Morning. I want us to build a CNC nesting router that loads and unloads itself. Our customers are furniture shops cutting cabinet parts from full boards. Today two people carry every sheet on and pick every part off, and the router stands idle meanwhile. One operator should be able to run it and only sort parts.

The boards are nominally 3600 x 1200 mm, in fact 1200 to 1230 wide, mostly 18 mm MDF at about 750 kg/m³. A forklift brings packs of up to 3000 kg from the operator's side. I'd like 18 mm cut through in one pass at 20 m/min, travel at 100 m/min, and vertical dowel and shelf holes on the usual 32 mm pitch. Shops own ISO 30 holders. Keep at least ten tools on board, up to 3 kg each with holder. Changing a finished nest for a fresh sheet should take under a minute, and the whole nest must wait clear of the router while the next one is cut. Sorting height is 850 to 1050 mm.

It goes into a dusty hall, two shifts a day, in a bay 15 x 5 m including all guarding. Keep it under 7 tonnes. There's 415 V three-phase with 28 kW to spare, air at 6 bar, and a 200 mm extraction duct whose mouth hangs 4.56 m above the floor over the line. Forklifts and people pass on the operator's side, so guarding has to suit ISO 19085-3, and nobody may get caught under a load. We'd sell about 120 a year, and it has to cost us less than €60,000 to build. How it's made and who supplies it is up to you.

The designer's answer:

**What the brief comes down to**

- A sheet weighs 3.6 x 1.22 x 0.018 x 750 = 59 kg.
- A 12 mm cutter through 18 mm at 20 m/min removes 72 cm³/s. At an assumed 60 J/cm³ that takes 4.3 kW.
- The lift must raise 3000 kg plus its own weight from its lowest, worst position.

**Decisions**

1. **The gantry moves and the sheet lies still.** A moving table 3.7 m long sweeps 7.4 m. With a 3.66 m lift and a 4.4 m belt, that is 15.5 m before any guards, too long for the bay. Here lift, bed and belt stand in line.

2. **The gantry is also the loader and unloader.** A separate portal would save some seconds but needs a second long axis, which the €60,000 doesn't favour. Four cups behind the beam draw the top sheet over a roller bridge onto the table. The sheet must move 4352 mm to its end stops, which sets the X travel at 4355 mm. A suction pusher on the same gantry sweeps the nest onto the belt and cleans the spoilboard. The price is that the spindle stands idle during the change.

3. **Rack and pinion on X and Y.** A 32 mm ball screw 4.5 m long whirls at about 200 rpm, so even a 40 mm lead gives only 8 m/min. A 30-tooth module 2 pinion behind a 5:1 reducer moves 40 mm per motor turn, so 100 m/min needs 2500 rpm. Each 8.3 N m servo gives 8.3 x 5 x 0.96 / 0.0318 = 1.25 kN. X has one on each leg. Y has one, against 7.2 N m / 6 mm = 1.2 kN at the spindle's rated torque. Size 25 rails guide all three axes.

4. **A ball screw on Z.** Travel is only 280 mm, and the slide must not fall. A 25 x 10 screw gives 2π x 8.3 x 0.9 / 0.01 = 4.7 kN, against about 1 kN of slide weight. A spring-applied brake holds it.

5. **A welded box beam.** It is 250 x 300 mm in 12.7 mm plate, with legs 1700 mm apart. At 1.2 kN sideways in the middle it bends 0.004 mm (FL³/48EI), so joints and seats matter more than the section. Rail, rack and leg seats are therefore milled after welding.

6. **Light moving plates.** The slide plate is 490 x 505 x 25 mm: 17 kg in aluminium, 49 kg in steel. Y carries it at full speed, so carriage and slide plates are 6061-T6.

7. **Spindle, drills and tools.** A bought 9 kW air-cooled ISO 30 spindle gives twice the estimated cutting power without a water circuit. Ten air-lowered drills at 32 mm pitch stand beside it. Twelve tool forks ride under the beam and come forward 300 mm; eleven are filled while the twelfth tool is in the spindle.

8. **Holding sheets of varying width.** Four side stops and two end stops rise, and two fingers push sheets 1200 to 1230 mm wide against the side ones. Eight vacuum zones hold the sheet through an 18 mm MDF spoilboard, which can be skimmed to 9 mm. Its screws are nylon, to spare the cutter. Bridge, table and belt lie between 955 and 968 mm high.

9. **A single scissor lift.** Four columns would stand in the forklift's way. The arms are 2280 mm between pins, and the bearers travel from 390 to 1650 mm. At the bottom the rams lengthen only 0.163 mm per mm of lift. Counting all of the lift's estimated 1150 kg as lifted, 40.7 kN needs 249 kN. Two 110 mm rams at 160 bar give 304 kN. The outer arms' feet take nearly all the ram force, 122 kN each, so each has two bushes: 61 N/mm² instead of 122.

10. **Keeping people out.** A fence closes the far side as far as the belt, and part of the infeed end. Barriers and a laser scanner guard the operator's side. The scanner's field reaches 1400 mm beyond the gantry's path and the barriers, against 1600 mm/s x 0.3 s + 850 = 1330 mm. The 0.3 s is assumed; the measured stopping time and the scanner's tolerance must go in before release. A loosely hung bar under the platform's edge stops the lift when touched, and pins block its rollers for work underneath. Two gaps remain, and the field overruns the bay, so the fence must close round lift and router within the barriers' line, with an interlocked gate for the forklift; whoever enters must take the starting key along, since the gantry hides the far side from the scanner. How near the gantry the fence may cross the belt has to be worked out.

**Making 120 a year**

- Frames: S235 hollow section and laser-cut plate, welded. Castings would need patterns and add weight.
- Scissor arms: laser-cut S355, with bush seats finished in one clamping. Pivot pins: C45, hardened and ground.
- Screw blocks: milled C45. Moving plates: routed 6061-T6 plate.
- Most covers: folded DC01, powder-coated.
- Table deck, grid plate and spoilboard: halves of 1850 mm, to suit 3 m machine tables.
- Bought: rails, racks, servos, reducers, spindle, drill block, air cylinders, rams, power pack, vacuum pump, belt gear motor, sensors.

**Cables, hoses and oil**

- Servo drives and inverter stand in a separate control cabinet, whose cables, except the lift power pack's, plug into a box on the bed.
- Three energy chains follow X, Y and Z. Cables climb inside the far leg and through the beam.
- One 200 mm hose feeds a fork with two dampers, so either spindle hood or pusher gets all of its suction.
- The dust trough between table and belt has a 76 mm hose, which runs along the floor inside the fence and up to a branch in the duct.
- One pump oils twelve blocks, three pinions and the ball nut.

**Assembly and service**

1. Build and anchor the lift: base, scissor, rams, platform.
2. Weld the bed, mill its seats, level it, then fit rails, racks and table top.
3. Screw the legs to their blocks, fit the X drives, set the beam on the legs, square it, then ream and dowel.
4. Add pusher, cups and magazine, then carriage, Z axis, spindle and drills. Set each pinion's mesh with slotted plates and jack screws.
5. Fit hoses and covers. Build the belt, line it up with the table, anchor the guards, test the stops, skim the spoilboard.

Bed panels, the head door and the belt skirts unscrew for access.

**Check against the brief**

| Target | Verdict |
|---|---|
| Sheets 3600 x 1200 to 1230 | Met; the spindle axis covers the table's length and y = -860 to 610. That is only 2 mm past the far edge of a 1230 mm sheet, so a 12 mm cutter takes at least 4 mm off this edge |
| 3000 kg pack | Missed for 18 mm MDF: height limits a pack to 33 sheets, about 2 t. A full one has 50, so the lift must stand 17 x 18 = 306 mm lower: will the buyer's customers dig a pit, or split packs? For denser board the ram force is met on paper; arms and welds need an overload test |
| 18 mm at 20 m/min | To be tested; small parts may slip on the vacuum and be thrown, so programs leave them a skin of 0.5 mm for a second pass, which misses the one pass for these parts; this stays open until the holding force is worked out by part size |
| Travel 100 m/min | To be tested; 2500 rpm is above the servos' rated speed, 1.3 kW / 8.3 N m = 1500 rpm, so their torque and speed limit there must be checked before release |
| Holes at 32 mm pitch | Met: the corner one of the ten drills reaches x = 675 to 5030 and y = -644 to 826, past all the sheet's edges |
| Ten tools of 3 kg, ISO 30 | Twelve; the forks' grip and the sag of the extended magazine at 3 kg a tool are to be tested |
| Change under a minute | About 30 s by adding the moves; to be tested |
| Nest waits clear | Met while the next sheet is cut: stopped at the belt's end sensor, the nest's rear lies 300 mm past the bed. During loading the head still passes 240 mm over it, 13 mm above 18 mm parts; the fence must keep hands out of there |
| Sorting height | Met, 956 mm |
| Bay 15 x 5 m | Machine, fence and barriers fit, at 13.4 x 4.2 m without the control cabinet. Missed with the scanner's field, which brings the width to about 5.6 m |
| Under 7 t | Estimated 5.6 t without the control cabinet; to be weighed |
| 415 V, 28 kW | To be tested. Motor ratings add up to 29.7 kW; with lift and drills at rest, 22.5 kW, so the control keeps both off while the spindle runs |
| Air at 6 bar | Not shown for the cylinders: 188 N from a 20 mm bore and 483 N from a 32 mm one have to be set against their loads; the spindle's tool release is to be tested |
| 200 mm duct | Connected to hood and pusher, but their flow isn't shown: the 100 mm hoses have a quarter of the duct's area, so their pressure loss has to be worked out; the dust trough between table and belt lies out of their reach, so it has a 76 mm branch off this duct, whose loss of suction is to be tested |
| One operator, dusty hall, two shifts | To be tested; the life of rails, racks and ball screw has to be worked out |
| ISO 19085-3 | Missed: part of the infeed end and the far side along the belt have no fence. Once it is closed, the guarding is to be assessed on the first machine, with the lift's trip bar |
| Nobody caught under a load | Not shown: the lift is open on the operator's side until fence and gate close it, and the trip bar's stopping way must be measured against its 25 mm lead |
| €60,000 | Not costed; the parts list must be priced for 120 a year before release. Served by the shared gantry, welded frames and bought drives |

Weak spots still open: the magazine pushes the soft dust strips aside, so Y may move only when it is withdrawn, which the control must enforce. Hood and pusher can't draw dust at the same time, so it must also stop the spindle while the pusher sweeps.

The model that follows has neither the closed fence with its gate nor a lower lift. Next:

1. Work out where the fence crosses the belt, then draw it and its gate; this holds up the release.
2. Ask the buyer about the pit, also before the release.

design.py (build123d, millimetres) builds the pieces and their assembly, and ends with product, the parts list, where each made piece names the folder of its shop programs. Part 1 of 8:

FILE: design.py
"""CNC nesting router for 3600 x 1200 sheet, with scissor lift, outfeed belt and guards."""

import functools
import math
from collections import namedtuple

from build123d import *


# x runs with the work from the bed's infeed end, y across from the centre line, z up from the floor.
X, Y, Z = Vector(1, 0, 0), Vector(0, 1, 0), Vector(0, 0, 1)
SIDES = (-1, 1)  # the operator's side, the far side

# Stock sheet and plate, by their rounded thickness
T1, T2, T3, T5, T8, T10, T13, T19, T25 = 1.52, 2.28, 3.04, 4.76, 7.94, 9.53, 12.7, 19.05, 25.4
PITCH = {3: 0.5, 4: 0.7, 5: 0.8, 6: 1, 8: 1.25, 10: 1.5, 12: 1.75, 16: 2, 20: 2.5}
CLEAR = {3: 3.4, 4: 4.5, 5: 5.5, 6: 6.6, 8: 9, 10: 11, 12: 13.5, 14: 15.5, 16: 17.5}
SINK = {5: 10, 6: 11, 8: 15}  # counterbores of cap screws
WASHER, LOCK_WASHER, LUG_T = {5: (10, 5.3, 1), 8: (16, 8.4, 1.6), 10: (20, 10.5, 2)}, (15, 8.4, 0.8), 2  # ISO 7089; DIN 6798 M8; the earth wires' ring terminals
RivetNut = namedtuple("RivetNut", "hole length thread")  # they give thin walls a full thread
RIVET_NUT = {5: RivetNut(7, 9.8, 5.5), 6: RivetNut(9, 11.5, 6.5), 10: RivetNut(13, 17, 10)}
G1_4, G1_4_PITCH = 13.16, 1.337  # ISO 228 pipe thread
TAPPING, PILOT = 4.2, 3.2  # sheet metal screws


def row(count, pitch, middle=0):
    return [middle + (k - (count - 1) / 2) * pitch for k in range(count)]


def grid(xs, ys):
    return [(x, y) for x in xs for y in ys]


def circle_of(diameter, angles=(45, 135, 225, 315)):
    return [(diameter / 2 * math.cos(math.radians(a)), diameter / 2 * math.sin(math.radians(a))) for a in angles]


def around(centres, pattern):
    return [(a + x, b + y) for a, b in centres for x, y in pattern]


def turned_over(size):
    """Sawn sections are (width, height, wall), (diameter, wall) or (width, height)."""
    return size[1], size[0], *size[2:]


# ---- Guides and drives, the same on X, Y and Z
RAIL_W, RAIL_H, RAIL_WAIST, RAIL_PITCH, RAIL_SINK = 23, 22, 16.6, 60, 9  # profile rail, size 25
BLOCK_H, BLOCK_W, BLOCK_L, BLOCK_STEEL, BLOCK_GAP = 40, 48, 104.6, 78.6, 5.5
BLOCK_HOLES = grid(row(2, 50), row(2, 35))
MODULE, HELIX, PINION_TEETH, BACKLASH = 2, 19.5283, 30, 0.16  # helical rack and pinion
PINION_R = MODULE * PINION_TEETH / math.cos(math.radians(HELIX)) / 2
RACK, RACK_HOLE_Y, RACK_PITCH = 24, 12, 125  # its section; from the pitch line to the screws; their pitch
SEAT_T, SHOULDER_H = 15, 4  # seats and shoulders of rails and racks are milled after welding and stress relief
RATIO, REDUCER_L, REDUCER_PILOT, REDUCER_HOLES = 5, 125, 80, circle_of(100)  # planetary reducer, frame 120
SHAFT_D, SHAFT_L, PINION_W, PINION_HUB = 25, 76, 22, 22
HUB_D, HUB_SLIT, HUB_SCREW = 56, 2, (6, 19.5)  # the slit hub grips the keyed shaft with 7 kN, against 1.25 kN of the helix's thrust
HUB_Z = PINION_W + PINION_HUB / 2 - SHAFT_L
KEY_W, KEY_H, KEY_L, KEY_DEPTH = 8, 7, 32, 4  # DIN 6885 A
SERVO, SERVO_PILOT, SERVO_HOLES, SERVO_SHAFT, SERVO_SHAFT_L = 130, 110, circle_of(145), 22, 58  # 130 mm servo flange
SERVO_L, BRAKE_SERVO_L, ENCODER_L, SERVO_TORQUE, SERVO_PEAK = 160, 200, 35, 8.3, 23.3
DRIVE_PLATE, DRIVE_SLOTS, DRIVE_SLOT_L, DRIVE_HOLE = (190, 130), grid(row(2, 160), row(2, 90)), 15, 86
JACK, JACK_Y, JACK_HOLES = (60, 20, 20), -80, grid(row(2, 40), [0])
MESH_Z = 2 * T19 + BLOCK_H - RACK / 2  # from the reducer's face to the rack's middle
BUFFER_D, BUFFER_L, BUFFER_STUD, SENSOR_D, SENSOR_L, SENSOR_GAP = 30, 30, 20, 12, 55, 2
SLOW_ZONE, LIMIT, OVERRUN = 200, 2, 25  # from an end of travel: back to the slow-down switch, on to the limit switch, on to the buffer
OIL_BAR, OIL_HOLES, OIL_OUTLETS, OIL_NIPPLE = (90, 20, 20), grid(row(2, 76), [0]), row(5, 13), 12  # metering distributors

Guided = namedtuple("Guided", "bore width thick plate gap guide_pitch guide screw_pitch screw")  # guided air cylinders
SMALL, LARGE = Guided(20, 83, 36, 10, 6, 54, 12, 28, 5), Guided(32, 112, 48, 12, 10, 78, 20, 42, 6)
CYLINDER_END, PISTON_L = 12, 14
STOP_STROKE, SQUARING_STROKE, HOOD_STROKE, DROP_STROKE, MAGAZINE_STROKE = 25, 45, 95, 110, 300
STOP_ROWS, CYLINDER_ROWS = (44,), (21, 69)  # screws, behind the cylinder's front

# ---- Bed
BED_L, BED_Y, BED_TOP, BED_FLOOR = 4950, 720, 870, 100
SIDE_BEAM, SILL, BED_POST, BED_TIE, UPPER_TIE = (150, 200, 10), (150, 100, 6), (150, 150, 8), (100, 150, 6), (150, 150, 6)
BAY = 1080
STATIONS = row(5, BAY, 2510)
POST_Y, BED_INSIDE = BED_Y - SIDE_BEAM[0] / 2, BED_Y - SIDE_BEAM[0]
SILL_TOP, BEAM_UNDER = BED_FLOOR + SILL[1], BED_TOP - SIDE_BEAM[1]
SILL_L = STATIONS[-1] - STATIONS[0] + BED_POST[0]
FOOT_PLATE, FOOT_Y, FOOT_GUSSET = (170, 250), 780, (90, 85)
PANEL_H = BEAM_UNDER - SILL_TOP
PANEL_Z = SILL_TOP + PANEL_H / 2
PANEL_SCREWS = grid(row(2, BAY - 70), row(2, 380))
END_SCREWS = grid(row(2, 2 * POST_Y), row(2, 380))
X_RAIL_Z, X_RAIL_HOLES, X_RACK_Z, X_RACK_L = 846, row(82, RAIL_PITCH), 774, 4500
X_SEAT_H, X_SEAT_Y = 120, BED_Y + SEAT_T
X_BUFFER_Y, X_BUFFER_Z = 785, 707
X_SWITCH_Z, X_SWITCHES = 606, [T25 + BUFFER_L + OVERRUN + x for x in (-LIMIT, SLOW_ZONE)]  # under the far leg's path, from the buffer block's back

# ---- Table
TABLE_X, TABLE_L, TABLE_W = 600, 3700, 1240
TABLE_EDGE, JOIST = (50, 40, 5), (100, 60, 5)
JOISTS = row(9, (TABLE_L - JOIST[1]) / 8, TABLE_X + TABLE_L / 2)
HALVES = row(2, TABLE_L / 2, TABLE_X + TABLE_L / 2)  # deck, grid and spoilboard are halved for the 3 m tables
DECK_Z, GRID_T, BOARD_T = BED_TOP + TABLE_EDGE[1], 32, 18
GRID_Z = DECK_Z + T8
TABLE_Z = GRID_Z + GRID_T + BOARD_T
ZONES = grid(row(2, TABLE_L / 4), row(2, TABLE_W / 2))  # four in each half
GROOVE_W, GROOVE_DEPTH, GROOVE_PITCH, GROOVE_CELLS = 6.35, 6, 70, (12, 8)
PORTS, PORT_D, PORT_STUB, PORT_STUB_L = around(ZONES, [(-2 * GROOVE_PITCH, 0)]), 28, (33.7, 2.6), 55
GRID_SCREWS, GRID_SINK, GRID_SINK_D, GASKET_H = grid(row(3, 905), row(3, 450)), 16, 18, 8
BOARD_SCREWS, BOARD_SINK, BOARD_SCREW_L = grid(row(2, 1810), row(2, 1080)), 14, 20
SKIMMED_Z = TABLE_Z - BOARD_T / 2  # the spoilboard is skimmed down to half; its screws, the lowered stops, grate and belt lie under that
STOP_Z, STOP_BLOCK, STOP_SINK = 934, (32, 80, 6), 3.5
SIDE_STOPS, END_STOPS = row(4, 875, 2510), row(2, 700)
HAT_FOOT = 36  # flange by which bridge and grate stand on the side beams
BRIDGE_X, BRIDGE_L, BRIDGE_Z, BRIDGE_SCREWS = 300, 580, 955, row(3, 240)
INFEED_ROLLERS, INFEED_D, INFEED_L, AXLE_OUT = row(4, 140), 50, 1000, 8
GRATE_X, GRATE_L, GRATE_Z, GRATE_SCREWS = 4375, 142, 957, row(2, 90)
TROUGH, TROUGH_X = (90, 80, 1120), 22
HAT_SCREW_Y = TABLE_W / 2 + 22
HAT_SCREWS = [BRIDGE_X + x for x in BRIDGE_SCREWS] + [GRATE_X + x for x in GRATE_SCREWS]
INFEED_Z = TABLE_Z - INFEED_D / 2
SQUARING_X, SQUARING_Y, SQUARING_PAD_Y, PAD = row(2, 1750, STATIONS[2]), 687, 690, (60, 60, 80)  # they push a sheet 1200 to 1230 wide onto the side stops
FINGER_SCREWS, FINGER_SINK = [(T5, y, 0) for y in row(2, SMALL.screw_pitch)], 13.44  # for ISO 10642 M6
FINGER_W, FINGER_Z, PORT_SEAL, PORT_RECESS = 76, TABLE_Z + 8, (48, 35, 3), (50, 2.1)
SETTER, SETTER_PAD, SETTER_SCREWS = (750, -672), (50, 30), grid(row(2, 70), [0])
MANIFOLD, MANIFOLD_L, MANIFOLD_Y, VACUUM_STUB, OUTLET_L = (100, 100, 6), 2280, -500, (76.1, 2.9), 60
VALVES, VALVE_STEM_Z, VALVE_TOP, LEVER_Y = row(4, 180, -40), 150, 230, 740
VALVE_Z = SILL_TOP + MANIFOLD[1]
VALVE_BORE, VALVE_FLANGE, VALVE_SCREWS = 25, (96, 48, 10), grid(row(2, 76), [0])
MAIN_BORE, MAIN_STROKE, MAIN_SEAT, MAIN_PISTON, MAIN_PORT, MAIN_TOP = 50, 70, 50, 190, (-120, 0, 90), 284  # main vacuum valve on the pump's inlet
VACUUM_SWITCH_AT, PUMP_INLET, MAIN_SOCKET = (0, -70, 90), (-420, 0, 420), 75
BAYS = [x + BAY / 2 for x in STATIONS[:-1]]
VALVE_X = [bay + x for bay in BAYS[2:] for x in VALVES]
JUNCTION, JUNCTION_AT = (360, 300, 280), (200, -70)  # connector box on the far panel
JUNCTION_SCREWS = around([JUNCTION_AT], grid(row(2, 390), row(2, 240)))
ISLAND, ISLAND_HOLES, ISLAND_PORTS = (150, 70, 55), grid(row(2, 170), [0]), row(12, 12)  # valve islands
BED_ISLAND_AT, AIR_UNIT_AT, AIR_UNIT_HOLES = (-250, 90), (-250, -60), grid(row(2, 130), [0])
BED_GROMMET_AT, EARTH_AT = (-70, 130), (1800, 700)
BED_GROMMET, BEAM_GROMMET, LEAD_GROMMET, HOSE_GROMMET, COVER_GROMMET, POST_GROMMET, TRUNK_GROMMET = 60, 70, 40, 90, 124, 24, 50  # the holes that they line
HOSE_HOLES = grid(row(2, 2 * MANIFOLD_Y), [SILL_TOP + MANIFOLD[1] / 2 - PANEL_Z])

# ---- Gantry: u is x from the beam's middle
GANTRY_X, X_TRAVEL = 2825, (220, 4575)  # one stroke lays a sheet at the stops, and carries the pusher's lip over the belt
GANTRY = Pos(GANTRY_X, 0, 0)
LEG_U, LEG_L, LEG_Z = 75, 420, (645, 900)
LEG_Y = X_SEAT_Y + BLOCK_H
X_BLOCKS = row(2, 300)
BLOCK_SEAT, BLOCK_SEAT_DEPTH = (-36, BLOCK_W / 2), T25 - T19  # milled in the welded leg, square to its flange; its upper flank rests on the blocks
X_PINION_Z, GUARD_W = X_RACK_Z - PINION_R, 30
SHELF_Y, SHELF_TOP = (768, 940), LEG_Z[1] + T19
COLUMN, COLUMN_Y = (250, 150, 8), 850
FLANGE, FLANGE_BOLTS, FLANGE_DOWELS, DOWEL_D = (264, 230), grid(row(2, 170), row(2, 194)), [(0, -97), (0, 97)], 8
CABLE_WAY, CABLE_U = (90, 126), -62  # through shelf and flange
BEAM_WAY, BEAM_WAY_U = (CABLE_WAY[0] - 8, CABLE_WAY[1]), CABLE_U + 4  # and on into the beam
DRIVE_COVER_Y, DRIVE_COVER_Z, DRIVE_COVER_SCREWS = (802, 1114), 655, (830, 915)
BEAM_L, BEAM_W, BEAM_H, BEAM_Z = 2000, 250, 300, 1270
BEAM_TOP, BEAM_MID = BEAM_Z + BEAM_H, BEAM_Z + BEAM_H / 2
LEG_SEAT, LEG_TOP = (BEAM_W - 14, FLANGE[1]), BEAM_Z - SEAT_T  # under the beam, milled with the seats of its rails
RIBS = [*row(2, BEAM_L - T13), *row(4, 430)]
RIB_WINDOW, RIB_SCREWS = (186, 200), grid(row(2, 180), row(2, 240))
Y_SEAT_W, Y_RAILS, Y_RAIL_HOLES = 40, row(2, 230), row(33, RAIL_PITCH)
Y_SEAT_U = BEAM_W / 2 + SEAT_T
Y_RACK_U, Y_RACK_L, Y_RACK_Y = 87, 1600, 190
Y_BUFFER_U, STRIKER_L = 155, 340
BUTTONS = [(70, 30), (70, -20), (0, 20)]  # start, hold and emergency stop on the beam's end
LUBRICATOR_Y, LUBRICATOR_SCREWS, LEG_OIL_Z = -860, grid(row(2, 190), [90]), 1000
REAR_U, REAR_Z, REAR_L = -430, (1335, 1545), 1240
REAR_ARM, REAR_ARM_L, CUP_Y = (50, 80, 6), 224, 380
REAR_ARMS, REAR_SCREWS = row(3, CUP_Y), (-180, -310)
CUP_U = -BEAM_W / 2 - REAR_ARM_L - T13
CUP_D, CUP_H, CUP_BAR, CUP_PITCH = 80, 28, (40, 20), 200
RAISED_Z = SKIMMED_Z + DROP_STROKE  # lips of cups and pusher when they are up; they come down on the sheet or the spoilboard
CUP_CYLINDER_Z = RAISED_Z + CUP_H + CUP_BAR[1] + LARGE.plate + LARGE.gap
PUSHER_U, PUSHER_L, PUSHER_TOP, PUSHER_Y, PUSHER_H = (-330, -45), 1220, 1248, 520, 175  # the hood's rim runs 4 over the board, and draws air in at 30 m/s
PUSHER_LIP, LIP_SCREWS, LIP_SCREW_Z = (10, 60), row(6, 220), 1112
HOSE_D, DUST_STUB, DUST_STUB_L = 100, (101.6, 1.5), 50
PUSHER_PORT_U, PUSHER_PORT_Y = -265, 215
WYE_U, WYE_Z, WYE_POST_U, REAR_HOSE_U = -390, 2100, -280, -300
DUCT_POST, POST_FOOT, POST_SCREWS, LUG_SCREWS = (50, 50, 3), (110, 70), grid(row(2, 84), [0]), (20, 70)
BEAM_ISLAND_AT, BEAM_GROMMET_AT, BEAM_EARTHS = (140, 0), (-120, -40), [(-210, 40), (-210, 10)]
MAGAZINE_Y, TOOL_U, FORK_REACH = 672, 80, 96
MAGAZINE_U, MAGAZINE_Z = TOOL_U - FORK_REACH - LARGE.gap - LARGE.plate, BEAM_Z - PAD[1] - LARGE.thick / 2
FORK_BAR, FORK_BAR_L, FORK_Z, FORK_T, POCKETS = (80, 20), 1450, 1121, 8, row(12, 95)
FORK_SCREWS, GROOVE_Z, TOOL_L = row(2, 40), 11, 100

# ---- Carriage: v is y from its middle
CARRIAGE_Y, Y_TRAVEL = -560, (-735, 735)
CARRIAGE = Pos(GANTRY_X, CARRIAGE_Y, 0)
PLATE_W, PLATE_T = 490, 25
Y_PLATE_U, Y_PLATE_Z = Y_SEAT_U + BLOCK_H, (1260, 1960)
Y_FRONT = Y_PLATE_U + PLATE_T
Y_BLOCKS, Y_PINION_V = row(2, 300), 190
Y_SWITCHES = [y + end * (STRIKER_L / 2 + way) for end, y in zip(SIDES, Y_TRAVEL) for way in (LIMIT, -SLOW_ZONE)]  # in the beam's face, behind the striker's path
CARRIAGE_OIL, SHELF_WAY = (-60, 190), (145, 120)
Y_DRIVE_Z = BEAM_TOP + SEAT_T + RACK / 2 + MESH_Z
TOP_Z = Y_DRIVE_Z - T19  # upper face of the carriage's shelf
TOP_V, TOP_SCREWS, STRIKER_SCREWS = (-245, 370), row(4, 90), row(2, 160)
Y_GUARD, Y_GUARD_U, Y_GUARD_SCREWS = (56, 90, 44), 48, grid(row(2, 32), row(2, 126))  # between chain tray and rack
BOX_U, BOX_V, BOX_TOP, LID_H = (-BEAM_W / 2 - T1, 165), (20, TOP_V[1] + T1), 2070, 40
BOX_REAR_SCREWS, BOX_FAR_SCREWS, LID_SCREWS = row(2, 260, 195), row(2, 200, 20), row(2, 200, 20)
BOARD, LAMINATE, BOARD_CORNER, BOARD_AT, BOARD_HOLES, STANDOFF_L = (120, 80), 1.6, 2, (280, 1960), grid(row(3, 55), row(2, 70)), 8
BOARD_COLUMNS, BOARD_ROWS = row(21, 5.08), row(2, 50)  # the pins of its plugs
BOX_ISLAND_AT, BOX_OUTLET, OUTLET, BOX_GROMMET, SHELF_EARTH = (200, 1730), (125, 80), (44, 90, 10), (250, 2000), (-85, 50)
REGULATOR, REGULATOR_AT, REGULATOR_SCREWS = 40, (320, 1800), grid(row(2, 26), [0])  # for the spindle's air seal, inside the box's front
LID_U, LID_Z = sum(BOX_U) / 2 + T1 / 2, BOX_TOP + 2 + T1
HEAD_POST, BREECHES_U, BREECHES_Z = (110, -135), 165, 2450
HEAD_V, HEAD_U, HEAD_Z, HEAD_BEVEL = 480, 915, (1230, 1830), 100
HEAD_MID = sum(HEAD_Z) / 2
WING_V, WING_SCREWS, DOOR_W, DOOR_SCREWS = 236, row(3, 240), 750, grid(row(2, 706), row(3, 200))
WINDOW, WINDOW_T, WINDOW_Z, WINDOW_SCREWS = (520, 300), 4, 40, grid(row(2, 550), row(2, 330))
BAND_H, BAND_U, CURTAIN_Z, CARRIER, STRIP_T, STRIP_LAP = 80, 240, 987, (30, 10), 1.5, 8  # the curtains close all round the tools, down to the sheet
# The magazine pushes the soft strips at the head's sides aside, 220 or more from the spindle, and is withdrawn whenever Y moves.
SIDE_CURTAIN, SIDE_CURTAIN_U, FRONT_CURTAIN, CORNER_CURTAIN, REAR_CORNER_V, REAR_CURTAIN = 596, 510, 746, 128, 412, FORK_BAR_L
SIDE_CURTAIN_SCREWS, FRONT_CURTAIN_SCREWS, CURTAIN_SCREW_Z = row(3, 240), row(4, 170), HEAD_Z[0] + BAND_H / 2
CORNER_CURTAIN_SCREWS, REAR_CURTAIN_SCREWS, REAR_CURTAIN_Z = row(2, 70), row(4, 380), FORK_Z + 20

# ---- Z axis and head, drawn at the top of the stroke; h is z from the slide's lower edge
Z_TRAVEL, Z_RAILS, Z_RAIL_HOLES, Z_RAIL_Z = 280, row(2, 400), row(11, RAIL_PITCH), 1600
Z_OVERRUN = 8  # from each end of the stroke to the bumper; the servo stops the slide in 4
SCREW_D, SCREW_LEAD, SCREW_U, SCREW_Z = 25, 10, 240, (1378, 1830)  # ball screw 25 x 10
JOURNAL, JOURNAL_L, DRIVE_END, DRIVE_END_L, TAIL_L = 20, 53, 17, 25, 16
NUT_D, NUT_L, NUT_FLANGE, NUT_HOLES = 40, 85, (62, 48, 12), circle_of(51, (45, 90, 135, 225, 270, 315))
THRUST, FLOAT = (20, 47, 14), (20, 42, 12)  # bearings 7204 and 6004
BEARING_BLOCK, BLOCK_SCREW_V, THRUST_H, FLOAT_H, BUMPER = (65, 100), 38, 50, 24, (40, 27, 20)
THRUST_TOP, FLOAT_TOP, SCREW_WAY = SCREW_Z[1] + 2 * THRUST[2], SCREW_Z[0] + 9, 28
RETAINER_HOLES, SHIM, COUPLING = circle_of(58), (47, 37, 0.3), (55, 66)
MOTOR_PLATE, MOTOR_PLATE_SCREWS = (140, 210), row(2, 176)
RISER, RISER_L = (48, 30), 330
SLIDE_U = Y_FRONT + BLOCK_H + RISER[1]
SLIDE_FRONT = SLIDE_U + PLATE_T
NOSE_Z, NOSE_L, NOSE_D = 1315, 110, 100  # a tool of 90 from the gauge line reaches the thinnest spoilboard
SLIDE_Z, SLIDE_H, Z_BLOCKS = NOSE_Z + NOSE_L, 505, (190, 435)
HOUSING_L = 50
HOUSING_H = FLOAT_TOP + BUMPER[2] + Z_OVERRUN + Z_TRAVEL + NUT_FLANGE[2] + HOUSING_L / 2 - SLIDE_Z
Z_SWITCH, Z_CAM, Z_CAM_SCREWS = (120, 1605), (40, 20, 40), grid(row(2, 22), [0])
Z_CAMS = grid(Z_SWITCH[:1], row(2, Z_TRAVEL + 2 * LIMIT + Z_CAM[1], Z_SWITCH[1] + Z_TRAVEL / 2 - SLIDE_Z))
SLIDE_OIL, SLIDE_OIL_WAY = (-110, 365), (-165, 400)
HOUSING_SCREWS = grid(row(2, 2 * BLOCK_SCREW_V), row(2, 26))
SPINDLE, SPINDLE_AXIS, SPINDLE_V, SPINDLE_BODY, SPINDLE_L = 145, 80, -125, 280, 480
SPINDLE_U = SLIDE_FRONT + SPINDLE_AXIS
SPINDLE_SCREWS, SPINDLE_FOOT = grid(row(2, 166), (35, 155, 255)), 14
TAPER, TAPER_L = 31.75, 48  # ISO 30, 7:24
HOOD_V, HOOD_Z, HOOD_PORT, HOOD_W = 12, SLIDE_Z - 5, 180, 190
BRUSH_L, BRUSH_SCREWS = 105, grid((80, 160), row(2, 132))  # lowered, the brush ends level with the cutter's tip; raised, it goes between the stored tools
DRILL_V, DRILL_SPACER, DRILL_CASE, DRILL_FLANGE = 155, (120, 200, 8), (220, 210, 150), 15
DRILL_U, DRILL_Z = SLIDE_FRONT + DRILL_SPACER[0], NOSE_Z + 35
DRILL_SPACER_H = 137.5
DRILL_SCREWS = grid(row(2, 150), row(2, 75, DRILL_SPACER_H))
DRILL_PITCH, DRILL_DROP, QUILL_D, QUILL_OUT = 32, 60, 22, 50  # a drill lies 35 above the cutter's tip, and drops to 25 below it
DRILL_MOTOR_AT, DRILL_MOTOR_SCREWS = (131, 4), grid(row(2, 88), row(2, 88))
SLEEVE_D, QUILL_BORE, GEAR_Z, DRILL_GEAR, MOTOR_GEAR = 30, 27, (104, 118), 32, 104  # gears by their pitch diameters
QUILLS = [(35, v) for v in row(5, -DRILL_PITCH)] + [(35 + k * DRILL_PITCH, -2 * DRILL_PITCH) for k in range(1, 6)]

# ---- Energy chains: width, height, radius, and the lengths of fixed and moving run as they stand
Chain = namedtuple("Chain", "width height radius fixed moving")
X_CHAIN, Y_CHAIN, Z_CHAIN = Chain(180, 50, 185, 1410, 900), Chain(124, 40, 110, 830, 415), Chain(80, 35, 110, 260, 190)
TONGUE, TONGUE_T = 40, 5
X_TRAY, X_TRAY_X, X_TRAY_L, X_CHAIN_Y = (190, 40, 3), 3650, 2500, 905
TRAY_ARM, TRAY_ARMS = (50, 50, 3), row(3, 840, 3700)
X_CHAIN_U = 245
X_LOOP = (GANTRY_X + X_CHAIN_U + TONGUE / 2 + X_CHAIN.moving, X_CHAIN_Y, SILL_TOP + X_TRAY[2] + X_CHAIN.height / 2 + X_CHAIN.radius)
X_CHAIN_TOP = X_LOOP[2] + X_CHAIN.radius + X_CHAIN.height / 2
CHAIN_ANGLE, CHAIN_ANGLE_SCREWS = 76, grid(row(2, 44), [52])
Y_TRAY, Y_TRAY_Y, Y_CHAIN_U = (134, 30, 3), (-1120, -125), -51
Y_LOOP = (Y_CHAIN_U, CARRIAGE_Y + BOX_V[0] - 5 - TONGUE - Y_CHAIN.moving, BEAM_TOP + Y_TRAY[2] + Y_CHAIN.height / 2 + Y_CHAIN.radius)
Y_CHAIN_TOP = Y_LOOP[2] + Y_CHAIN.radius + Y_CHAIN.height / 2
Z_LOOP = (Y_PLATE_U - Z_CHAIN.height / 2 + Z_CHAIN.radius, -150, 2110)  # at the bottom of the stroke its centre is still above the carriage plate
Z_CHAIN_SPACER = Z_LOOP[0] + Z_CHAIN.radius - Z_CHAIN.height / 2 - SLIDE_FRONT

# ---- Scissor lift
LIFT_Y, BASE_X, CHANNEL = 630, (-3090, -260), (100, 50, 6)
BASE_END, FLOOR_TIE, FLOOR_TIES = (100, 150, 8), (150, 8), (-2200, -1400)
BASE_INSIDE = LIFT_Y - CHANNEL[1]
ANCHORS, ANCHOR, ANCHOR_Z = (-3040, -2180, -1170, -310), (90, 70), 35
LEVELLING_X, ANCHOR_X = row(2, 42)
CONDUIT, CONDUIT_Z, LIFT_EARTH = (21.3, 2), 12, -400  # behind the far channel
PIVOT_X, ROLLER_D, ROLLER_W, ROLLER_Y = -2880, 86, 36, 599
PIVOT_Z = CHANNEL[2] + ROLLER_D / 2
PLATFORM_X, PLATFORM_L, PLATFORM_TUBE, BEARER = -1870, 3660, (60, 80, 5), (100, 80, 3)
SHEET = (3600, 1220, 18)
BEARER_TOP = TABLE_Z - 2 * SHEET[2]  # the top one of three sheets lies level with the table
PLATFORM_Z = BEARER_TOP - BEARER[0] - T2 - PLATFORM_TUBE[1]
BEARERS = row(7, (PLATFORM_L - BEARER[1]) / 6, PLATFORM_X)
PLATFORM_TIES = [*row(2, PLATFORM_L - PLATFORM_TUBE[0], PLATFORM_X), PIVOT_X, -1500, -850]
TRACK_X, LIFT_TRAVEL = (-2950, -400), (390, 1650)
ARM_L, ARM_DEPTH, ARM_NOSE, ARM_BEVEL = 2280, 180, 38, 22
ARM_OFFSET = ARM_DEPTH / 2 - ARM_NOSE  # the pins lie off the arm's middle, so that it folds flat
ARM_REACH = math.sqrt((ARM_L / 2) ** 2 - ARM_OFFSET**2)
ARM_SCREWS = [(80 - ARM_REACH, -ARM_OFFSET), (100, 0)]  # they hold it down while its seats are cut
OUTER_Y, WASHER_GAP = 532, 3.7
INNER_Y = OUTER_Y - WASHER_GAP - T25
PIN_D, BUSH_D, AXLE_D, AXLE_BUSH_D, PIN_HOLE, BUSH_GRIP = 40, 44, 60, 65, 40.3, 0.07  # wrapped bushes are sold so much over their H7 seats
PIN_PLAY, CLIP_GROOVE, CLIP_SLOT, CLIP_T, PIN_END = 0.05, 37.5, 2, 1.75, 4  # circlips DIN 471 40 x 1.75
ARM_TUBE, TORQUE_TUBE, TORQUE_X, LUG_R = (60.3, 8), (120, 120, 10), -150, 40
RAM_Y, RAM_PIN = 380, (-300, 125)
RAM_BORE, RAM_ROD, RAM_STROKE, RAM_SHUT, RAM_TUBE, RAM_BAR = 110, 56, 400, 807, 125, 160  # hydraulic cylinders, whose stroke ends at the lift's top
EYE_D, EYE_W, EYE_NECK, RAM_BASE, RAM_PISTON, RAM_GLAND = 80, 45, 44, 45, 80, 75
ARM_GRIP, RAM_GRIP = T25 + 2 + 2 * T19, EYE_W + 1 + 2 * T19
BOSS_D, FOOT_GRIP = 68, ARM_GRIP + T25  # the outer arms' feet bear the rams' whole force, in two bushes each
FOOT_PIN_GRIP = OUTER_Y + FOOT_GRIP / 2 - RAM_Y + RAM_GRIP / 2


def scissor(height):
    """With the bearers at that height: the arms' tilt, the centre pivot and the cylinders' upper pin."""
    rise = PLATFORM_Z + height - BEARER_TOP - 2 * PIVOT_Z
    tilt = math.degrees(math.asin(rise / ARM_L) - math.asin(2 * ARM_OFFSET / ARM_L))
    centre = Vector(PIVOT_X + math.sqrt(ARM_L**2 - rise**2) / 2, 0, PIVOT_Z + rise / 2)
    return tilt, centre, centre + Vector(RAM_PIN[0], 0, RAM_PIN[1]).rotate(Axis.Y, tilt)


FOOT_PIN, HEAD_PIN = Vector(PIVOT_X, 0, PIVOT_Z), Vector(PIVOT_X, 0, PLATFORM_Z - PIVOT_Z)
TILT, CENTRE, RAM_TOP = scissor(BEARER_TOP)
ROLLER_X = 2 * CENTRE.X - PIVOT_X
RAM_WAY, RAM_L = (FOOT_PIN - RAM_TOP).normalized(), (FOOT_PIN - RAM_TOP).length
RAM_CLOSED, RAM_OPEN = [(FOOT_PIN - scissor(height)[2]).length for height in LIFT_TRAVEL]
INNER = Pos(CENTRE) * Rot(0, TILT, 0)
OUTER = Pos(CENTRE) * Rot(0, -TILT, 0)
TRIP_BAR, TRIP_GAP, TRIP_DROP, TRIP_HOLE, TRIP_SENSOR = (25, 60, 2), 4, 80, 14, -46  # it hangs loosely, and so can tilt
TRIP_LEAD = 25  # it runs so far ahead of the roller track, switches in 3, and the platform stops in 6 more
TRIP_Z = PLATFORM_Z - CHANNEL[0] - TRIP_LEAD + TRIP_BAR[1] / 2
TRIP_TRAVEL = PLATFORM_Z - TRIP_Z - TRIP_BAR[1] / 2
SERVICE_PIN, SERVICE_PIN_Y, SERVICE_HOLES = 24, 602, (-900, -330)  # the first hole blocks the roller with the bearers at 1500, the second stows the pin
TRIP_HANGERS, TRIP_Y = row(2, 3300, PLATFORM_X), LIFT_Y - PLATFORM_TUBE[0] / 2
PACK_X, PACK_SEAT, PACK_SCREWS = -400, 260, grid(row(2, 210), row(2, 500))
PACK_PORTS = [(-110, -20, 100), (-110, -120, 100)]  # pressure to the rams' cap ends, return from their rod ends
SWITCH_X, SWITCH_Y, SWITCH_POST, SWITCH_LOW, SWITCH_TOP, SWITCH_Z = -460, 688, (40, 40, 3), 20, 325, 295
BACK_STOPS, BACK_STOP, BACK_STOP_H, STOP_STRIP_W = (-2320, -705), (90, 50, 4), 1240, 60  # on the platform: they set the pack in line with the table
BACK_STOP_Y = LIFT_Y + BACK_STOP[1] / 2
BEARER_ENDS = [(x, side) for x, side in grid(BEARERS, SIDES) if side < 0 or min(abs(x - stop) for stop in BACK_STOPS) > (BEARER[1] + BACK_STOP[0]) / 2]  # plugged, unless a back stop covers them
MAST_X, MAST_Y, MAST, MAST_H = -2690, 745, (80, 80, 3), 2180
STACK_SENSOR, STACK_SENSOR_Z, STACK_SENSOR_SCREWS, STACK_WINDOW = (100, 480, 40), 1100, grid([0], row(2, 430)), (30, 380)  # its window spans the loading height
PLUG_T, FLOOR_PLATE, FLOOR_T, FLOOR_HOLES = 4, 150, T13, [(-58, 58), (58, -58)]

# ---- Conveyor
DRUMS, DRUM, DRUM_L, BELT_W, BELT_T, BELT_TOP = (4495, 8935), (76.1, 5), 1260, 1240, 3, 956
DRUM_Z = BELT_TOP - BELT_T - DRUM[0] / 2
BELT_X, BELT_FRAME, BELT_FRAME_L, BELT_Y = sum(DRUMS) / 2, (50, 100, 3), 4240, 690
BELT_FRAME_Z = BED_TOP + 3 + BELT_FRAME[1] / 2
BELT_TUBE, BELT_TIES, BELT_LEGS = (50, 50, 3), row(9, 520, BELT_X), row(4, 1100, 7040)
BELT_FOOT_Z, SKIRT_Z, LEG_TIE_Z = 45, 350, 250
RETURN_X, RETURN_L, RETURN_HANGER = 5000, 1330, 40  # a roller carries the belt's lower run clear of the bed's side beams
RETURN_Z, RETURN_Y = DRUM_Z - DRUM[0] / 2 - BELT_T - INFEED_D / 2, RETURN_L / 2 + AXLE_OUT
SKIRT_H = BED_TOP + 3 - SKIRT_Z
SKIRT_SCREWS = grid(row(2, 1076), row(2, 440))
CHEEK, CHEEK_TOP, CHEEK_SCREWS, TORQUE_ARM = (-75, 330), 980, grid((210, 290), row(2, 44)), 150  # x runs from the drum toward the middle
CHEEK_Y, TAKE_UP, TAKE_UP_X, BELT_EYE = BELT_Y + BELT_FRAME[0] / 2, (40, 24, 25), 365, (85, 50)
TAKE_UP_PAD, TAKE_UP_L = (15, 20, 25), 80
NIP_BAR, NIP_GAP, DRUM_COVER_Y, DRUM_COVER_L, DRUM_COVER_SCREWS = (70, 6), 4, 638, 150, row(2, 100)  # they close the drums' nips
FLANGE_UNIT, FLANGE_UNIT_BOLTS, FLANGE_UNIT_T, FLANGE_UNIT_H = (130, 68), row(2, 99), 14, 35.8  # UCFL205
STUB_PLUG, STUB_COLLAR, STUB_L, DRIVE_STUB_L, GEAR_Y, GEAR_W = 40, 5, 102, 222, 745, 112
PUMP_X, GEAR_KEY_L, TORQUE_BUSH, GRUB_Z = 5950, 63, 51, 30.8

# ---- Guards, console and duct
FENCE_Y, FENCE_X, FENCE_PITCH, FENCE_H, FENCE_POST = 2000, -4210, 1075, 1820, (50, 50, 3)
FENCE_POSTS, FENCE_RETURN, CORNER_POST = row(9, FENCE_PITCH, 540), row(3, FENCE_PITCH, 870), -4150
FENCE_LOW, FENCE_MID, FENCE_TABS, MESH = 150, 965, (400, 1570), (50, 100)
BARRIERS, BARRIER_L, BARRIER_H, BARRIER_TUBE, BARRIER_GAP, BARRIER_LOW = [(-160, -1610), (5250, -1500)], 850, 750, (40, 40, 2), 100, 180  # the gantry stays a leg's 180 away from them, ISO 13854
BARRIER_NOSE = 40
SCANNER_AT, SCANNER_Z, SCANNER = (430, -1380), 1000, (70, 70, 130)
CONSOLE, CONSOLE_AT, CONSOLE_POST, CONSOLE_POST_H = (320, 410, 700), (5975, -1330), (80, 80, 3), 1720
CONSOLE_SCREWS, CONSOLE_POST_AT, CONSOLE_BUTTONS = grid(row(2, 370), row(2, 560)), (-110, 135), grid([-100], row(3, 70, -60))
SCREEN, SCREEN_Z, SCREEN_SCREWS = (270, 340, 70), 1550, row(2, 240)
CONSOLE_INLET, POST_INLET = 70, 300  # heights of the cable's holes
STATION, STATION_EARS, STATION_BUTTONS, STATION_SCREWS = (80, 200, 70), (250, 4), grid([0], row(3, -58)), grid([0], row(2, 226))  # at the lift and at the belt's end
MAIN_HOSE_D, DUCT_AT, DUCT_RUN, DUCT_BRANCH = 200, (2860, 0, 4560), 2000, (0, 1850, 110)  # the branch's mouth, from the duct's own
RAMP_X, RAMP_Y = (-3900, -3280), -590
TRUNK_X, TRUNK, TRUNK_RISER, TRUNK_Y, RISER_Y = 215, (60, 100, 2), (100, 100, 2), (-700, 900), -230


# ================================================================ Modelling helpers
ON, UNDER = (Align.CENTER, Align.CENTER, Align.MIN), (Align.CENTER, Align.CENTER, Align.MAX)
ALONG_X, ALONG_Y, ALONG_Z = Plane.YZ, Plane.ZX, Plane.XY


def piece(make):
    """Builds a piece once, and labels it with its function's name."""
    @functools.cache
    def built():
        return named(make.__name__[5:].replace("_", " ").capitalize(), make())
    return built


def named(name, part):
    return Part(part.wrapped, label=name)


def at(x, y, z, up=Z, along=None):
    """A place with the piece's z along up and its x along along."""
    return Location(Plane((x, y, z), x_dir=along or (Y if abs(up.X) > 0.9 else X), z_dir=up))


def flank(side, x, y, z):
    """A place on that side of the line: z points outward and y up."""
    return at(x, side * y, z, side * Y, -side * X)


def upright(side, x, y, t, z):
    """A plate t thick that stands along the line, from y outward."""
    return at(x, max(side * y, side * (y + t)), z, -Y)


def on(place, spots, z=0, up=Z):
    """Places at those spots of a face."""
    return [place * at(x, y, z, up) for x, y in spots]


def block(x, y, z, mode=Mode.ADD):
    """A box between the limits x, y and z."""
    with Locations((sum(x) / 2, sum(y) / 2, sum(z) / 2)):
        Box(abs(x[1] - x[0]), abs(y[1] - y[0]), abs(z[1] - z[0]), mode=mode)


def rod(d, start, way, length, mode=Mode.ADD):
    with Locations(at(*start, way)):
        Cylinder(d / 2, length, align=ON, mode=mode)


def holes(spots, d, depth=None, out=Z):
    """Holes that enter at the spots, on a face that looks along out; without a depth they go through."""
    with Locations(*[at(*Vector(*spot), out) for spot in spots]):
        if depth:
            Cylinder(d / 2, depth, align=UNDER, mode=Mode.SUBTRACT)
        else:
            Hole(d / 2)


def blind_taps(spots, d, depth, out=Z):
    holes(spots, d, depth, out)
    holes(spots, d - PITCH[d], depth + 3 * PITCH[d], out)


def counterbores(spots, d, depth, out=Z):
    holes(spots, CLEAR[d], out=out)
    holes(spots, SINK[d], depth, out)


def level(spots, z):
    return [(x, y, z) for x, y in spots]


def box_tube(size, length, way):
    """A length of hollow section, centred on the origin."""
    w, h, wall = size
    with BuildSketch(way) as section:
        RectangleRounded(w, h, 2 * wall)
        RectangleRounded(w - 2 * wall, h - 2 * wall, wall, mode=Mode.SUBTRACT)
    extrude(section.sketch, length / 2, both=True)


def round_tube(size, length, way):
    with BuildSketch(way) as section:
        Circle(size[0] / 2)
        Circle(size[0] / 2 - size[1], mode=Mode.SUBTRACT)
    extrude(section.sketch, length / 2, both=True)


def flat_bar(size, length, way):
    with BuildSketch(way) as section:
        Rectangle(*size)
    extrude(section.sketch, length / 2, both=True)


def channel(size, length):
    """A length of channel along x, lying on its back on z = 0."""
    w, h, wall = size
    with BuildSketch(ALONG_X) as section:
        Rectangle(w, h, align=(Align.CENTER, Align.MIN))
        with Locations((0, wall)):
            Rectangle(w - 2 * wall, h, align=(Align.CENTER, Align.MIN), mode=Mode.SUBTRACT)
    extrude(section.sketch, length / 2, both=True)


def plate(length, width, t, corner=0, centre=(0, 0)):
    """A cut plate that lies on z = 0."""
    with BuildSketch() as outline:
        with Locations(centre):
            RectangleRounded(length, width, corner) if corner else Rectangle(length, width)
    extrude(outline.sketch, t)


def windows(spots, length, width, corner, face=Plane.XY, depth=40):
    """Openings with round corners, cut square to a face."""
    with BuildSketch(face) as outline:
        with Locations(*spots):
            RectangleRounded(length, width, corner) if 2 * corner < min(length, width) else SlotOverall(max(length, width), min(length, width), rotation=90 * (width > length))
    extrude(outline.sketch, depth, both=True, mode=Mode.SUBTRACT)


def folded(t, length, way, *corners):
    """Bent sheet: one face runs through the corners, the metal lies to its left, and the inner radius is t."""
    points = [Vector(*corner) for corner in corners]
    turns = [(b - a).cross(c - b).Z for a, b, c in zip(points, points[1:], points[2:])]
    with BuildSketch(way) as section:
        with BuildLine():
            FilletPolyline(*points, radius=[2 * t if turn > 0 else t for turn in turns])
            offset(amount=t, side=Side.LEFT)
        make_face()
    extrude(section.sketch, length / 2, both=True)


def turned(*profile):
    """A solid of revolution about z through the points (radius, z)."""
    with BuildSketch(Plane.XZ) as half:
        Polygon(*profile, align=None)
    revolve(half.sketch, Axis.Z)


def sawn(stock, *sizes):
    """A plain length of stock."""
    with BuildPart() as length:
        stock(*sizes)
    return length.part


def blank(*sizes):
    """A plain cut plate."""
    with BuildPart() as cut:
        plate(*sizes)
    return cut.part


def gusset(long, high, t, land=12):
    with BuildPart() as web:
        with BuildSketch():
            Polygon((0, 0), (long, 0), (long, land), (land, high), (0, high), align=None)
        extrude(amount=t)
    return web.part


def ring(outside, bore, length, lead_in=0):
    with BuildPart() as hoop:
        Cylinder(outside / 2, length, align=ON)
        Hole(bore / 2)
        if lead_in:
            chamfer(hoop.edges().filter_by(GeomType.CIRCLE), lead_in)
    return hoop.part


def grommet(hole, t):
    """It lines a hole in a wall that lies on z = 0."""
    with BuildPart() as rubber:
        r = hole / 2
        turned((r - 5, -3), (r + 2, -3), (r + 4, 0), (r, 0), (r, t), (r + 4, t), (r + 2, t + 3), (r - 5, t + 3))
    return rubber.part


@functools.cache
def rivet_nut(d):  # as set, its small head drawn flush and its collar behind the wall left out
    (hole, length, thread), neck = RIVET_NUT[d], d / 2 + 0.3
    with BuildPart() as nut:
        turned((d / 2, -length), (hole / 2 - 0.4, -length), (hole / 2, 0.4 - length), (hole / 2, 0), (neck, 0), (neck, thread - length), (d / 2, thread - length))
    return nut.part


def inner_bolting(spots, size, way):
    """Screws pass one wall of a square tube, and their driver the wall opposite; the spots lie on its axis."""
    for out, d in ((way, CLEAR[8]), (-way, SINK[8])):
        holes([Vector(*spot) + out * size[0] / 2 for spot in spots], d, size[2], out)


# ================================================================ Standard fasteners
HEADS = {  # head diameter or width across flats, head height, key
    "ISO4762": {3: (5.5, 3, 2.5), 4: (7, 4, 3), 5: (8.5, 5, 4), 6: (10, 6, 5), 8: (13, 8, 6), 10: (16, 10, 8), 12: (18, 12, 10)},
    "ISO7380": {4: (7.6, 2.2, 2.5), 5: (9.5, 2.75, 3), 6: (10.5, 3.3, 4)},
    "ISO4017": {8: (13, 5.3, 0), 12: (18, 7.5, 0), 14: (21, 8.8, 0), 16: (24, 10, 0)},
    "ISO10642": {6: (FINGER_SINK, 0, 4)},
    "ISO4026": {5: (0, 0, 2.5), 6: (0, 0, 3)},
    "TAPPING": {TAPPING: (8, 3.1, 0)},
}
NUTS = {"ISO4032": {10: (16, 8.4), 12: (18, 10.8), 14: (21, 12.8), 20: (30, 18)}, "ISO4035": {12: (18, 6)}, "ISO7040": {5: (8, 4.7)}}
USES = {  # screws that clamp only metal, and have no lock nut or washer, are set with medium thread lock
    "ISO4762 M3x6": "Board screw",
    "ISO4762 M4x12": "Brush screw",
    "ISO4762 M5x12": "X chain screw, Service screw",
    "ISO4762 M5x16": "X tray screw, Y chain screw, Y tray screw, Z chain screw, Beam island screw, Retainer screw",
    "ISO4762 M5x30": "Z cam screw, Distributor screw, Rear curtain screw",
    "ISO4762 M5x45": "Table cylinder screw",
    "ISO4762 M5x50": "Hood cylinder screw",
    "ISO4762 M5x80": "Chain spacer screw",
    "ISO4762 M6x12": "Pusher screw, Hood screw",
    "ISO4762 M6x16": "Zone valve screw, Infeed axle screw, Return axle screw, Chain angle screw, Lubricator screw, Wye foot screw, Scanner screw",
    "ISO4762 M6x20": "Tool setter screw, Fork screw, Head post screw",
    "ISO4762 M6x25": "X track screw, X block screw, Y track screw, Y block screw, Z rail screw, Ball nut screw, Drill motor screw, Stack sensor screw",
    "ISO4762 M6x30": "Cup bar screw, Fork bar screw",
    "ISO4762 M6x35": "Jack block screw",
    "ISO4762 M6x50": "Z block screw",
    "ISO4762 M6x60": "Cylinder screw",
    "ISO4762 M8x12": "Pack screw, Earth screw",
    "ISO4762 M8x16": "Wye screw, Breeches screw, Operator panel screw",
    "ISO4762 M8x20": "Pinion clamp screw",
    "ISO4762 M8x25": "Grid screw, Reducer screw, Servo screw",
    "ISO4762 M8x30": "Carriage screw, Z motor screw, Nut housing screw, Spindle screw",
    "ISO4762 M8x35": "Drive plate screw",
    "ISO4762 M8x70": "Bearing block screw",
    "ISO4762 M8x150": "Drill block screw",
    "ISO4762 M10x30": "Cheek bolt",
    "ISO4762 M10x35": "Leg bolt",
    "ISO4762 M10x60": "Torque arm bolt",
    "ISO4762 M12x30": "Axle screw",
    "ISO7380 M5x10": "Panel screw, Drive cover screw, Rear cover screw, Y guard screw, Valve box screw, Regulator screw, Head cover screw, Drum cover screw, Station screw",
    "ISO7380 M5x12": "Beam cover screw, Door screw, Skirt screw, Console screw, Rear corner screw",
    "ISO7380 M5x16": "Guard screw, Head island screw",
    "ISO7380 M5x20": "Lip screw",
    "ISO7380 M6x12": "Deck screw, Stop block screw",
    "ISO7380 M6x16": "Fence screw",
    "ISO10642 M6x12": "Finger screw",
    "ISO4017 M8x30": "Jack screw",
    f"ISO4017 M12x{TAKE_UP_L}": "Take up screw",
    "ISO4017 M14x40": "Flange unit bolt",
    "ISO4017 M16x50": "Levelling screw",
    "ISO4026 M5x6": "Drill set screw",
    "ISO4026 M6x5": "Flange unit grub",
    "ISO4026 M6x8": "Pinion set screw",
    "ISO4032 M10": "Trip hanger nut",
    "ISO4032 M12": "Belt foot nut, Take up nut",
    "ISO4032 M14": "Flange unit nut",
    "ISO4032 M20": "Bed foot nut",
    "ISO4035 M12x1": "X switch nut, Y switch nut, Z switch nut, Trip switch nut, Belt eye nut, Sensor nut",
    "ISO7040 M5": "X tray nut, Y chain nut, Head island nut",
    "ISO7089 M5": "Lip washer, Window washer",
    "ISO7089 M8": "Grid washer",
    "ISO7089 M10": "Leg washer",
    "ISO2338 8x30": "Leg dowel",
    "TAPPING 4.2x9.5": "Lid screw",
}
FASTENERS = {name: size for size, names in USES.items() for name in names.split(", ")}
COMMON = {  # a size with many uses is one line of the parts list
    **{f"ISO4762 {size}": f"Cap screw {size}" for size in ("M5x16", "M5x30", "M6x16", "M6x25", "M8x30")},
    **{f"ISO7380 {size}": f"Button screw {size}" for size in ("M5x10", "M5x12")},
    "ISO4035 M12x1": "Sensor nut",
}
LISTED_AS = {name: COMMON.get(size, name) for name, size in FASTENERS.items()} | {"Boss bush": "Pivot bush", "Station button": "Push button", "Station stop button": "Stop button"}
LISTED_AS |= {f"{use} rivet nut": "Rivet nut M5" for use in ("Lip", "Door", "Window", "Skirt", "Console")}


@functools.cache
def fastener(name):
    """A screw hangs from the face under its head; a nut, washer or dowel stands on z = 0."""
    standard, size = FASTENERS[name].split()
    d, length = (*map(float, size.lstrip("M").split("x")), 0)[:2]
    with BuildPart() as part:
        if standard in NUTS:
            across, high = NUTS[standard][d]
            with BuildSketch():
                RegularPolygon(across / 2, 6, major_radius=False)
            extrude(amount=high)
            if standard == "ISO7040":
                turned((0, high), (3.75, high), (3.2, high + 1.5), (0, high + 1.5))
            Hole(d / 2)
        elif standard == "ISO7089":
            add(ring(*WASHER[d]))
        elif standard == "ISO2338":
            Cylinder(d / 2, length, align=ON)
            chamfer(part.edges().filter_by(GeomType.CIRCLE), 0.8)
        else:
            across, high, key = HEADS[standard][d]
            Cylinder(d / 2, length, align=UNDER)
            if standard == "ISO4017":
                with BuildSketch():
                    RegularPolygon(across / 2, 6, major_radius=False)
                extrude(amount=high)
            elif standard == "ISO4762":
                Cylinder(across / 2, high, align=ON)
            elif standard == "ISO10642":
                turned((0, -across / 2), (across / 2, 0), (0, 0))
            elif across:
                turned((0, 0), (across / 2, 0), (across / 2, high * 0.3), (across * 0.25, high), (0, high))
            if standard != "ISO4017":
                with BuildSketch(Plane.XY.offset(high)):
                    if key:
                        RegularPolygon(key / 2, 6, major_radius=False)
                    else:
                        Rectangle(3.6, 0.8)
                        Rectangle(0.8, 3.6)
                extrude(amount=-0.55 * (high or d), mode=Mode.SUBTRACT)
    return named(name, part.part)


# ================================================================ Guides and drives (bought)
def rail_section(length, play):
    w, waist, h = RAIL_W / 2 + play, RAIL_WAIST / 2 + play, RAIL_H
    half = [(w, -play), (w, 10), (waist, 13), (waist, 15), (w, 17.5), (w, h - 1 + play), (w - 1, h + play)]
    with BuildPart() as bar:
        with BuildSketch(ALONG_X):
            Polygon(*half, *[(-y, z) for y, z in half[::-1]], align=None)
        extrude(amount=length / 2, both=True)
    return bar.part


def rail(screws, end):
    with BuildPart() as bar:
        add(rail_section(2 * (screws[-1] + end), 0))
        with Locations(*[(x, 0, RAIL_H) for x in screws]):
            CounterBoreHole(3.5, SINK[6] / 2, RAIL_SINK)
    return bar.part


@piece
def make_x_rail():
    return rail(X_RAIL_HOLES, 20)


@piece
def make_y_rail():
    return rail(Y_RAIL_HOLES, 20)


@piece
def make_z_rail():
    return rail(Z_RAIL_HOLES, 30)


@piece
def make_guide_block():
    with BuildPart() as carriage:
        block(row(2, BLOCK_STEEL), row(2, BLOCK_W), (BLOCK_GAP, BLOCK_H))
        chamfer(carriage.edges().filter_by(Axis.X).group_by(Axis.Z)[-1], 0.8)
        block(row(2, BLOCK_L), row(2, BLOCK_W - 2), (BLOCK_GAP, BLOCK_H - 2))  # end caps with wipers
        rod(6, (BLOCK_L / 2, 0, 30), X, 6)  # grease nipple
        add(rail_section(BLOCK_L, 0.1), mode=Mode.SUBTRACT)
        holes(level(BLOCK_HOLES, BLOCK_H), 6, 8)
    return carriage.part


def rack_screws(length):
    return grid(row(int(length // RACK_PITCH), RACK_PITCH), [RACK_HOLE_Y])

def rack(length):
    """On its seat at z = 0, the pitch line on y = 0 and the teeth toward -y; it ends in half a gap."""
    pitch, lean = 2 * math.pi * PINION_R / PINION_TEETH, math.tan(math.radians(HELIX))
    flank_slope = math.tan(math.radians(20)) / math.cos(math.radians(HELIX))
    root, tip = pitch / 4 - BACKLASH / 4 + 1.25 * MODULE * flank_slope, pitch / 4 - BACKLASH / 4 - MODULE * flank_slope
    tooth = [(-root, 1.25 * MODULE), (-tip, -MODULE), (tip, -MODULE), (root, 1.25 * MODULE)]
    teeth = around(grid(row(round(length / pitch), pitch), [0]), tooth)
    ends = [(length / 2, 1.25 * MODULE), (length / 2, RACK - MODULE), (-length / 2, RACK - MODULE), (-length / 2, 1.25 * MODULE)]
    with BuildPart() as bar:
        add(Solid.extrude(Face(Wire.make_polygon(around([(-lean * RACK / 2, 0)], teeth + ends))), (lean * RACK, 0, RACK)))
        with Locations(*level(rack_screws(length), RACK)):
            CounterBoreHole(3.5, SINK[6] / 2, RAIL_SINK)
    return bar.part


@piece
def make_x_rack():
    return rack(X_RACK_L)


@piece
def make_y_rack():
    return rack(Y_RACK_L)


@piece
def make_pinion():
    """In the reducer's coordinates, with a tooth on +y in the rack's middle plane."""
    pressure = math.atan(math.tan(math.radians(20)) / math.cos(math.radians(HELIX)))
    base, twist = PINION_R * math.cos(pressure), math.degrees(math.tan(math.radians(HELIX)) / PINION_R)
    involute = lambda r: math.sqrt((r / base) ** 2 - 1) - math.acos(base / r)
    half = lambda r: math.degrees(math.pi / 2 / PINION_TEETH - BACKLASH / 4 / PINION_R + involute(PINION_R) - involute(max(r, base)))
    root, tip, step = PINION_R - 1.25 * MODULE, PINION_R + MODULE, 360 / PINION_TEETH
    spot = lambda r, angle: circle_of(2 * r, [90 + twist * (SHAFT_L - MESH_Z) + angle])[0]
    with BuildSketch() as wheel:
        with BuildLine():
            for a in [k * step for k in range(PINION_TEETH)]:
                for way in (-1, 1):
                    ThreePointArc(*[spot(r, a + way * half(r)) for r in (root, PINION_R, tip)])
                Line(spot(tip, a - half(tip)), spot(tip, a + half(tip)))
                Line(spot(root, a + half(root)), spot(root, a + step - half(root)))
        make_face()
    with BuildPart() as pinion:
        add(Pos(0, 0, -SHAFT_L) * Solid.extrude_linear_with_rotation(wheel.face(), (0, 0, 0), (0, 0, PINION_W), -twist * PINION_W))
        rod(HUB_D, (0, 0, PINION_W - SHAFT_L), Z, PINION_HUB)
        Hole(SHAFT_D / 2)
        block(row(2, KEY_W), (0, KEY_DEPTH - KEY_H - SHAFT_D / 2), (-SHAFT_L, 0), Mode.SUBTRACT)
        holes([(0, -HUB_D / 2, HUB_Z)], 6, HUB_D / 4, -Y)
        block(row(2, HUB_SLIT), (0, HUB_D), row(2, PINION_HUB, HUB_Z), Mode.SUBTRACT)
        block(row(2, HUB_D), (0, HUB_D), (PINION_W - SHAFT_L, PINION_W + HUB_SLIT - SHAFT_L), Mode.SUBTRACT)
        rod(14, (*HUB_SCREW, HUB_Z), X, HUB_D, Mode.SUBTRACT)
        holes([(*HUB_SCREW, HUB_Z)], CLEAR[8], HUB_SCREW[0], X)
        holes([(*HUB_SCREW, HUB_Z)], 8, HUB_D, X)
    return pinion.part


def key(length):
    """Along z, on the floor of its seat at y = 0, standing toward -y."""
    with BuildPart() as bar:
        with BuildSketch(Plane.XZ):
            SlotOverall(length, KEY_W, rotation=90)
        extrude(amount=KEY_H)
    return bar.part


@piece
def make_pinion_key():
    return key(KEY_L)


@piece
def make_reducer():
    with BuildPart() as case:
        turned((0, -5), (REDUCER_PILOT / 2 - 0.8, -5), (REDUCER_PILOT / 2 - 0.02, -4.2), (REDUCER_PILOT / 2 - 0.02, 0), (57.5, 0), (57.5, 24), (56, 24), (56, 62), (57.5, 62), (57.5, 80), (0, 80))
        with BuildSketch(Plane.XY.offset(80)):
            RectangleRounded(SERVO, SERVO, 12)
        extrude(amount=REDUCER_L - 80)
        holes([(0, 0, REDUCER_L)], SERVO_PILOT + 0.04, 7)
        holes([(0, 0, REDUCER_L)], 52, 70)
        rod(82, (0, 0, 21), Z, 36, Mode.SUBTRACT)
        holes([(0, 0, -5)], 35.1, 30, -Z)
        holes(level(SERVO_HOLES, REDUCER_L), 8, 18)
        holes(REDUCER_HOLES, 8, 18, -Z)
    return case.part
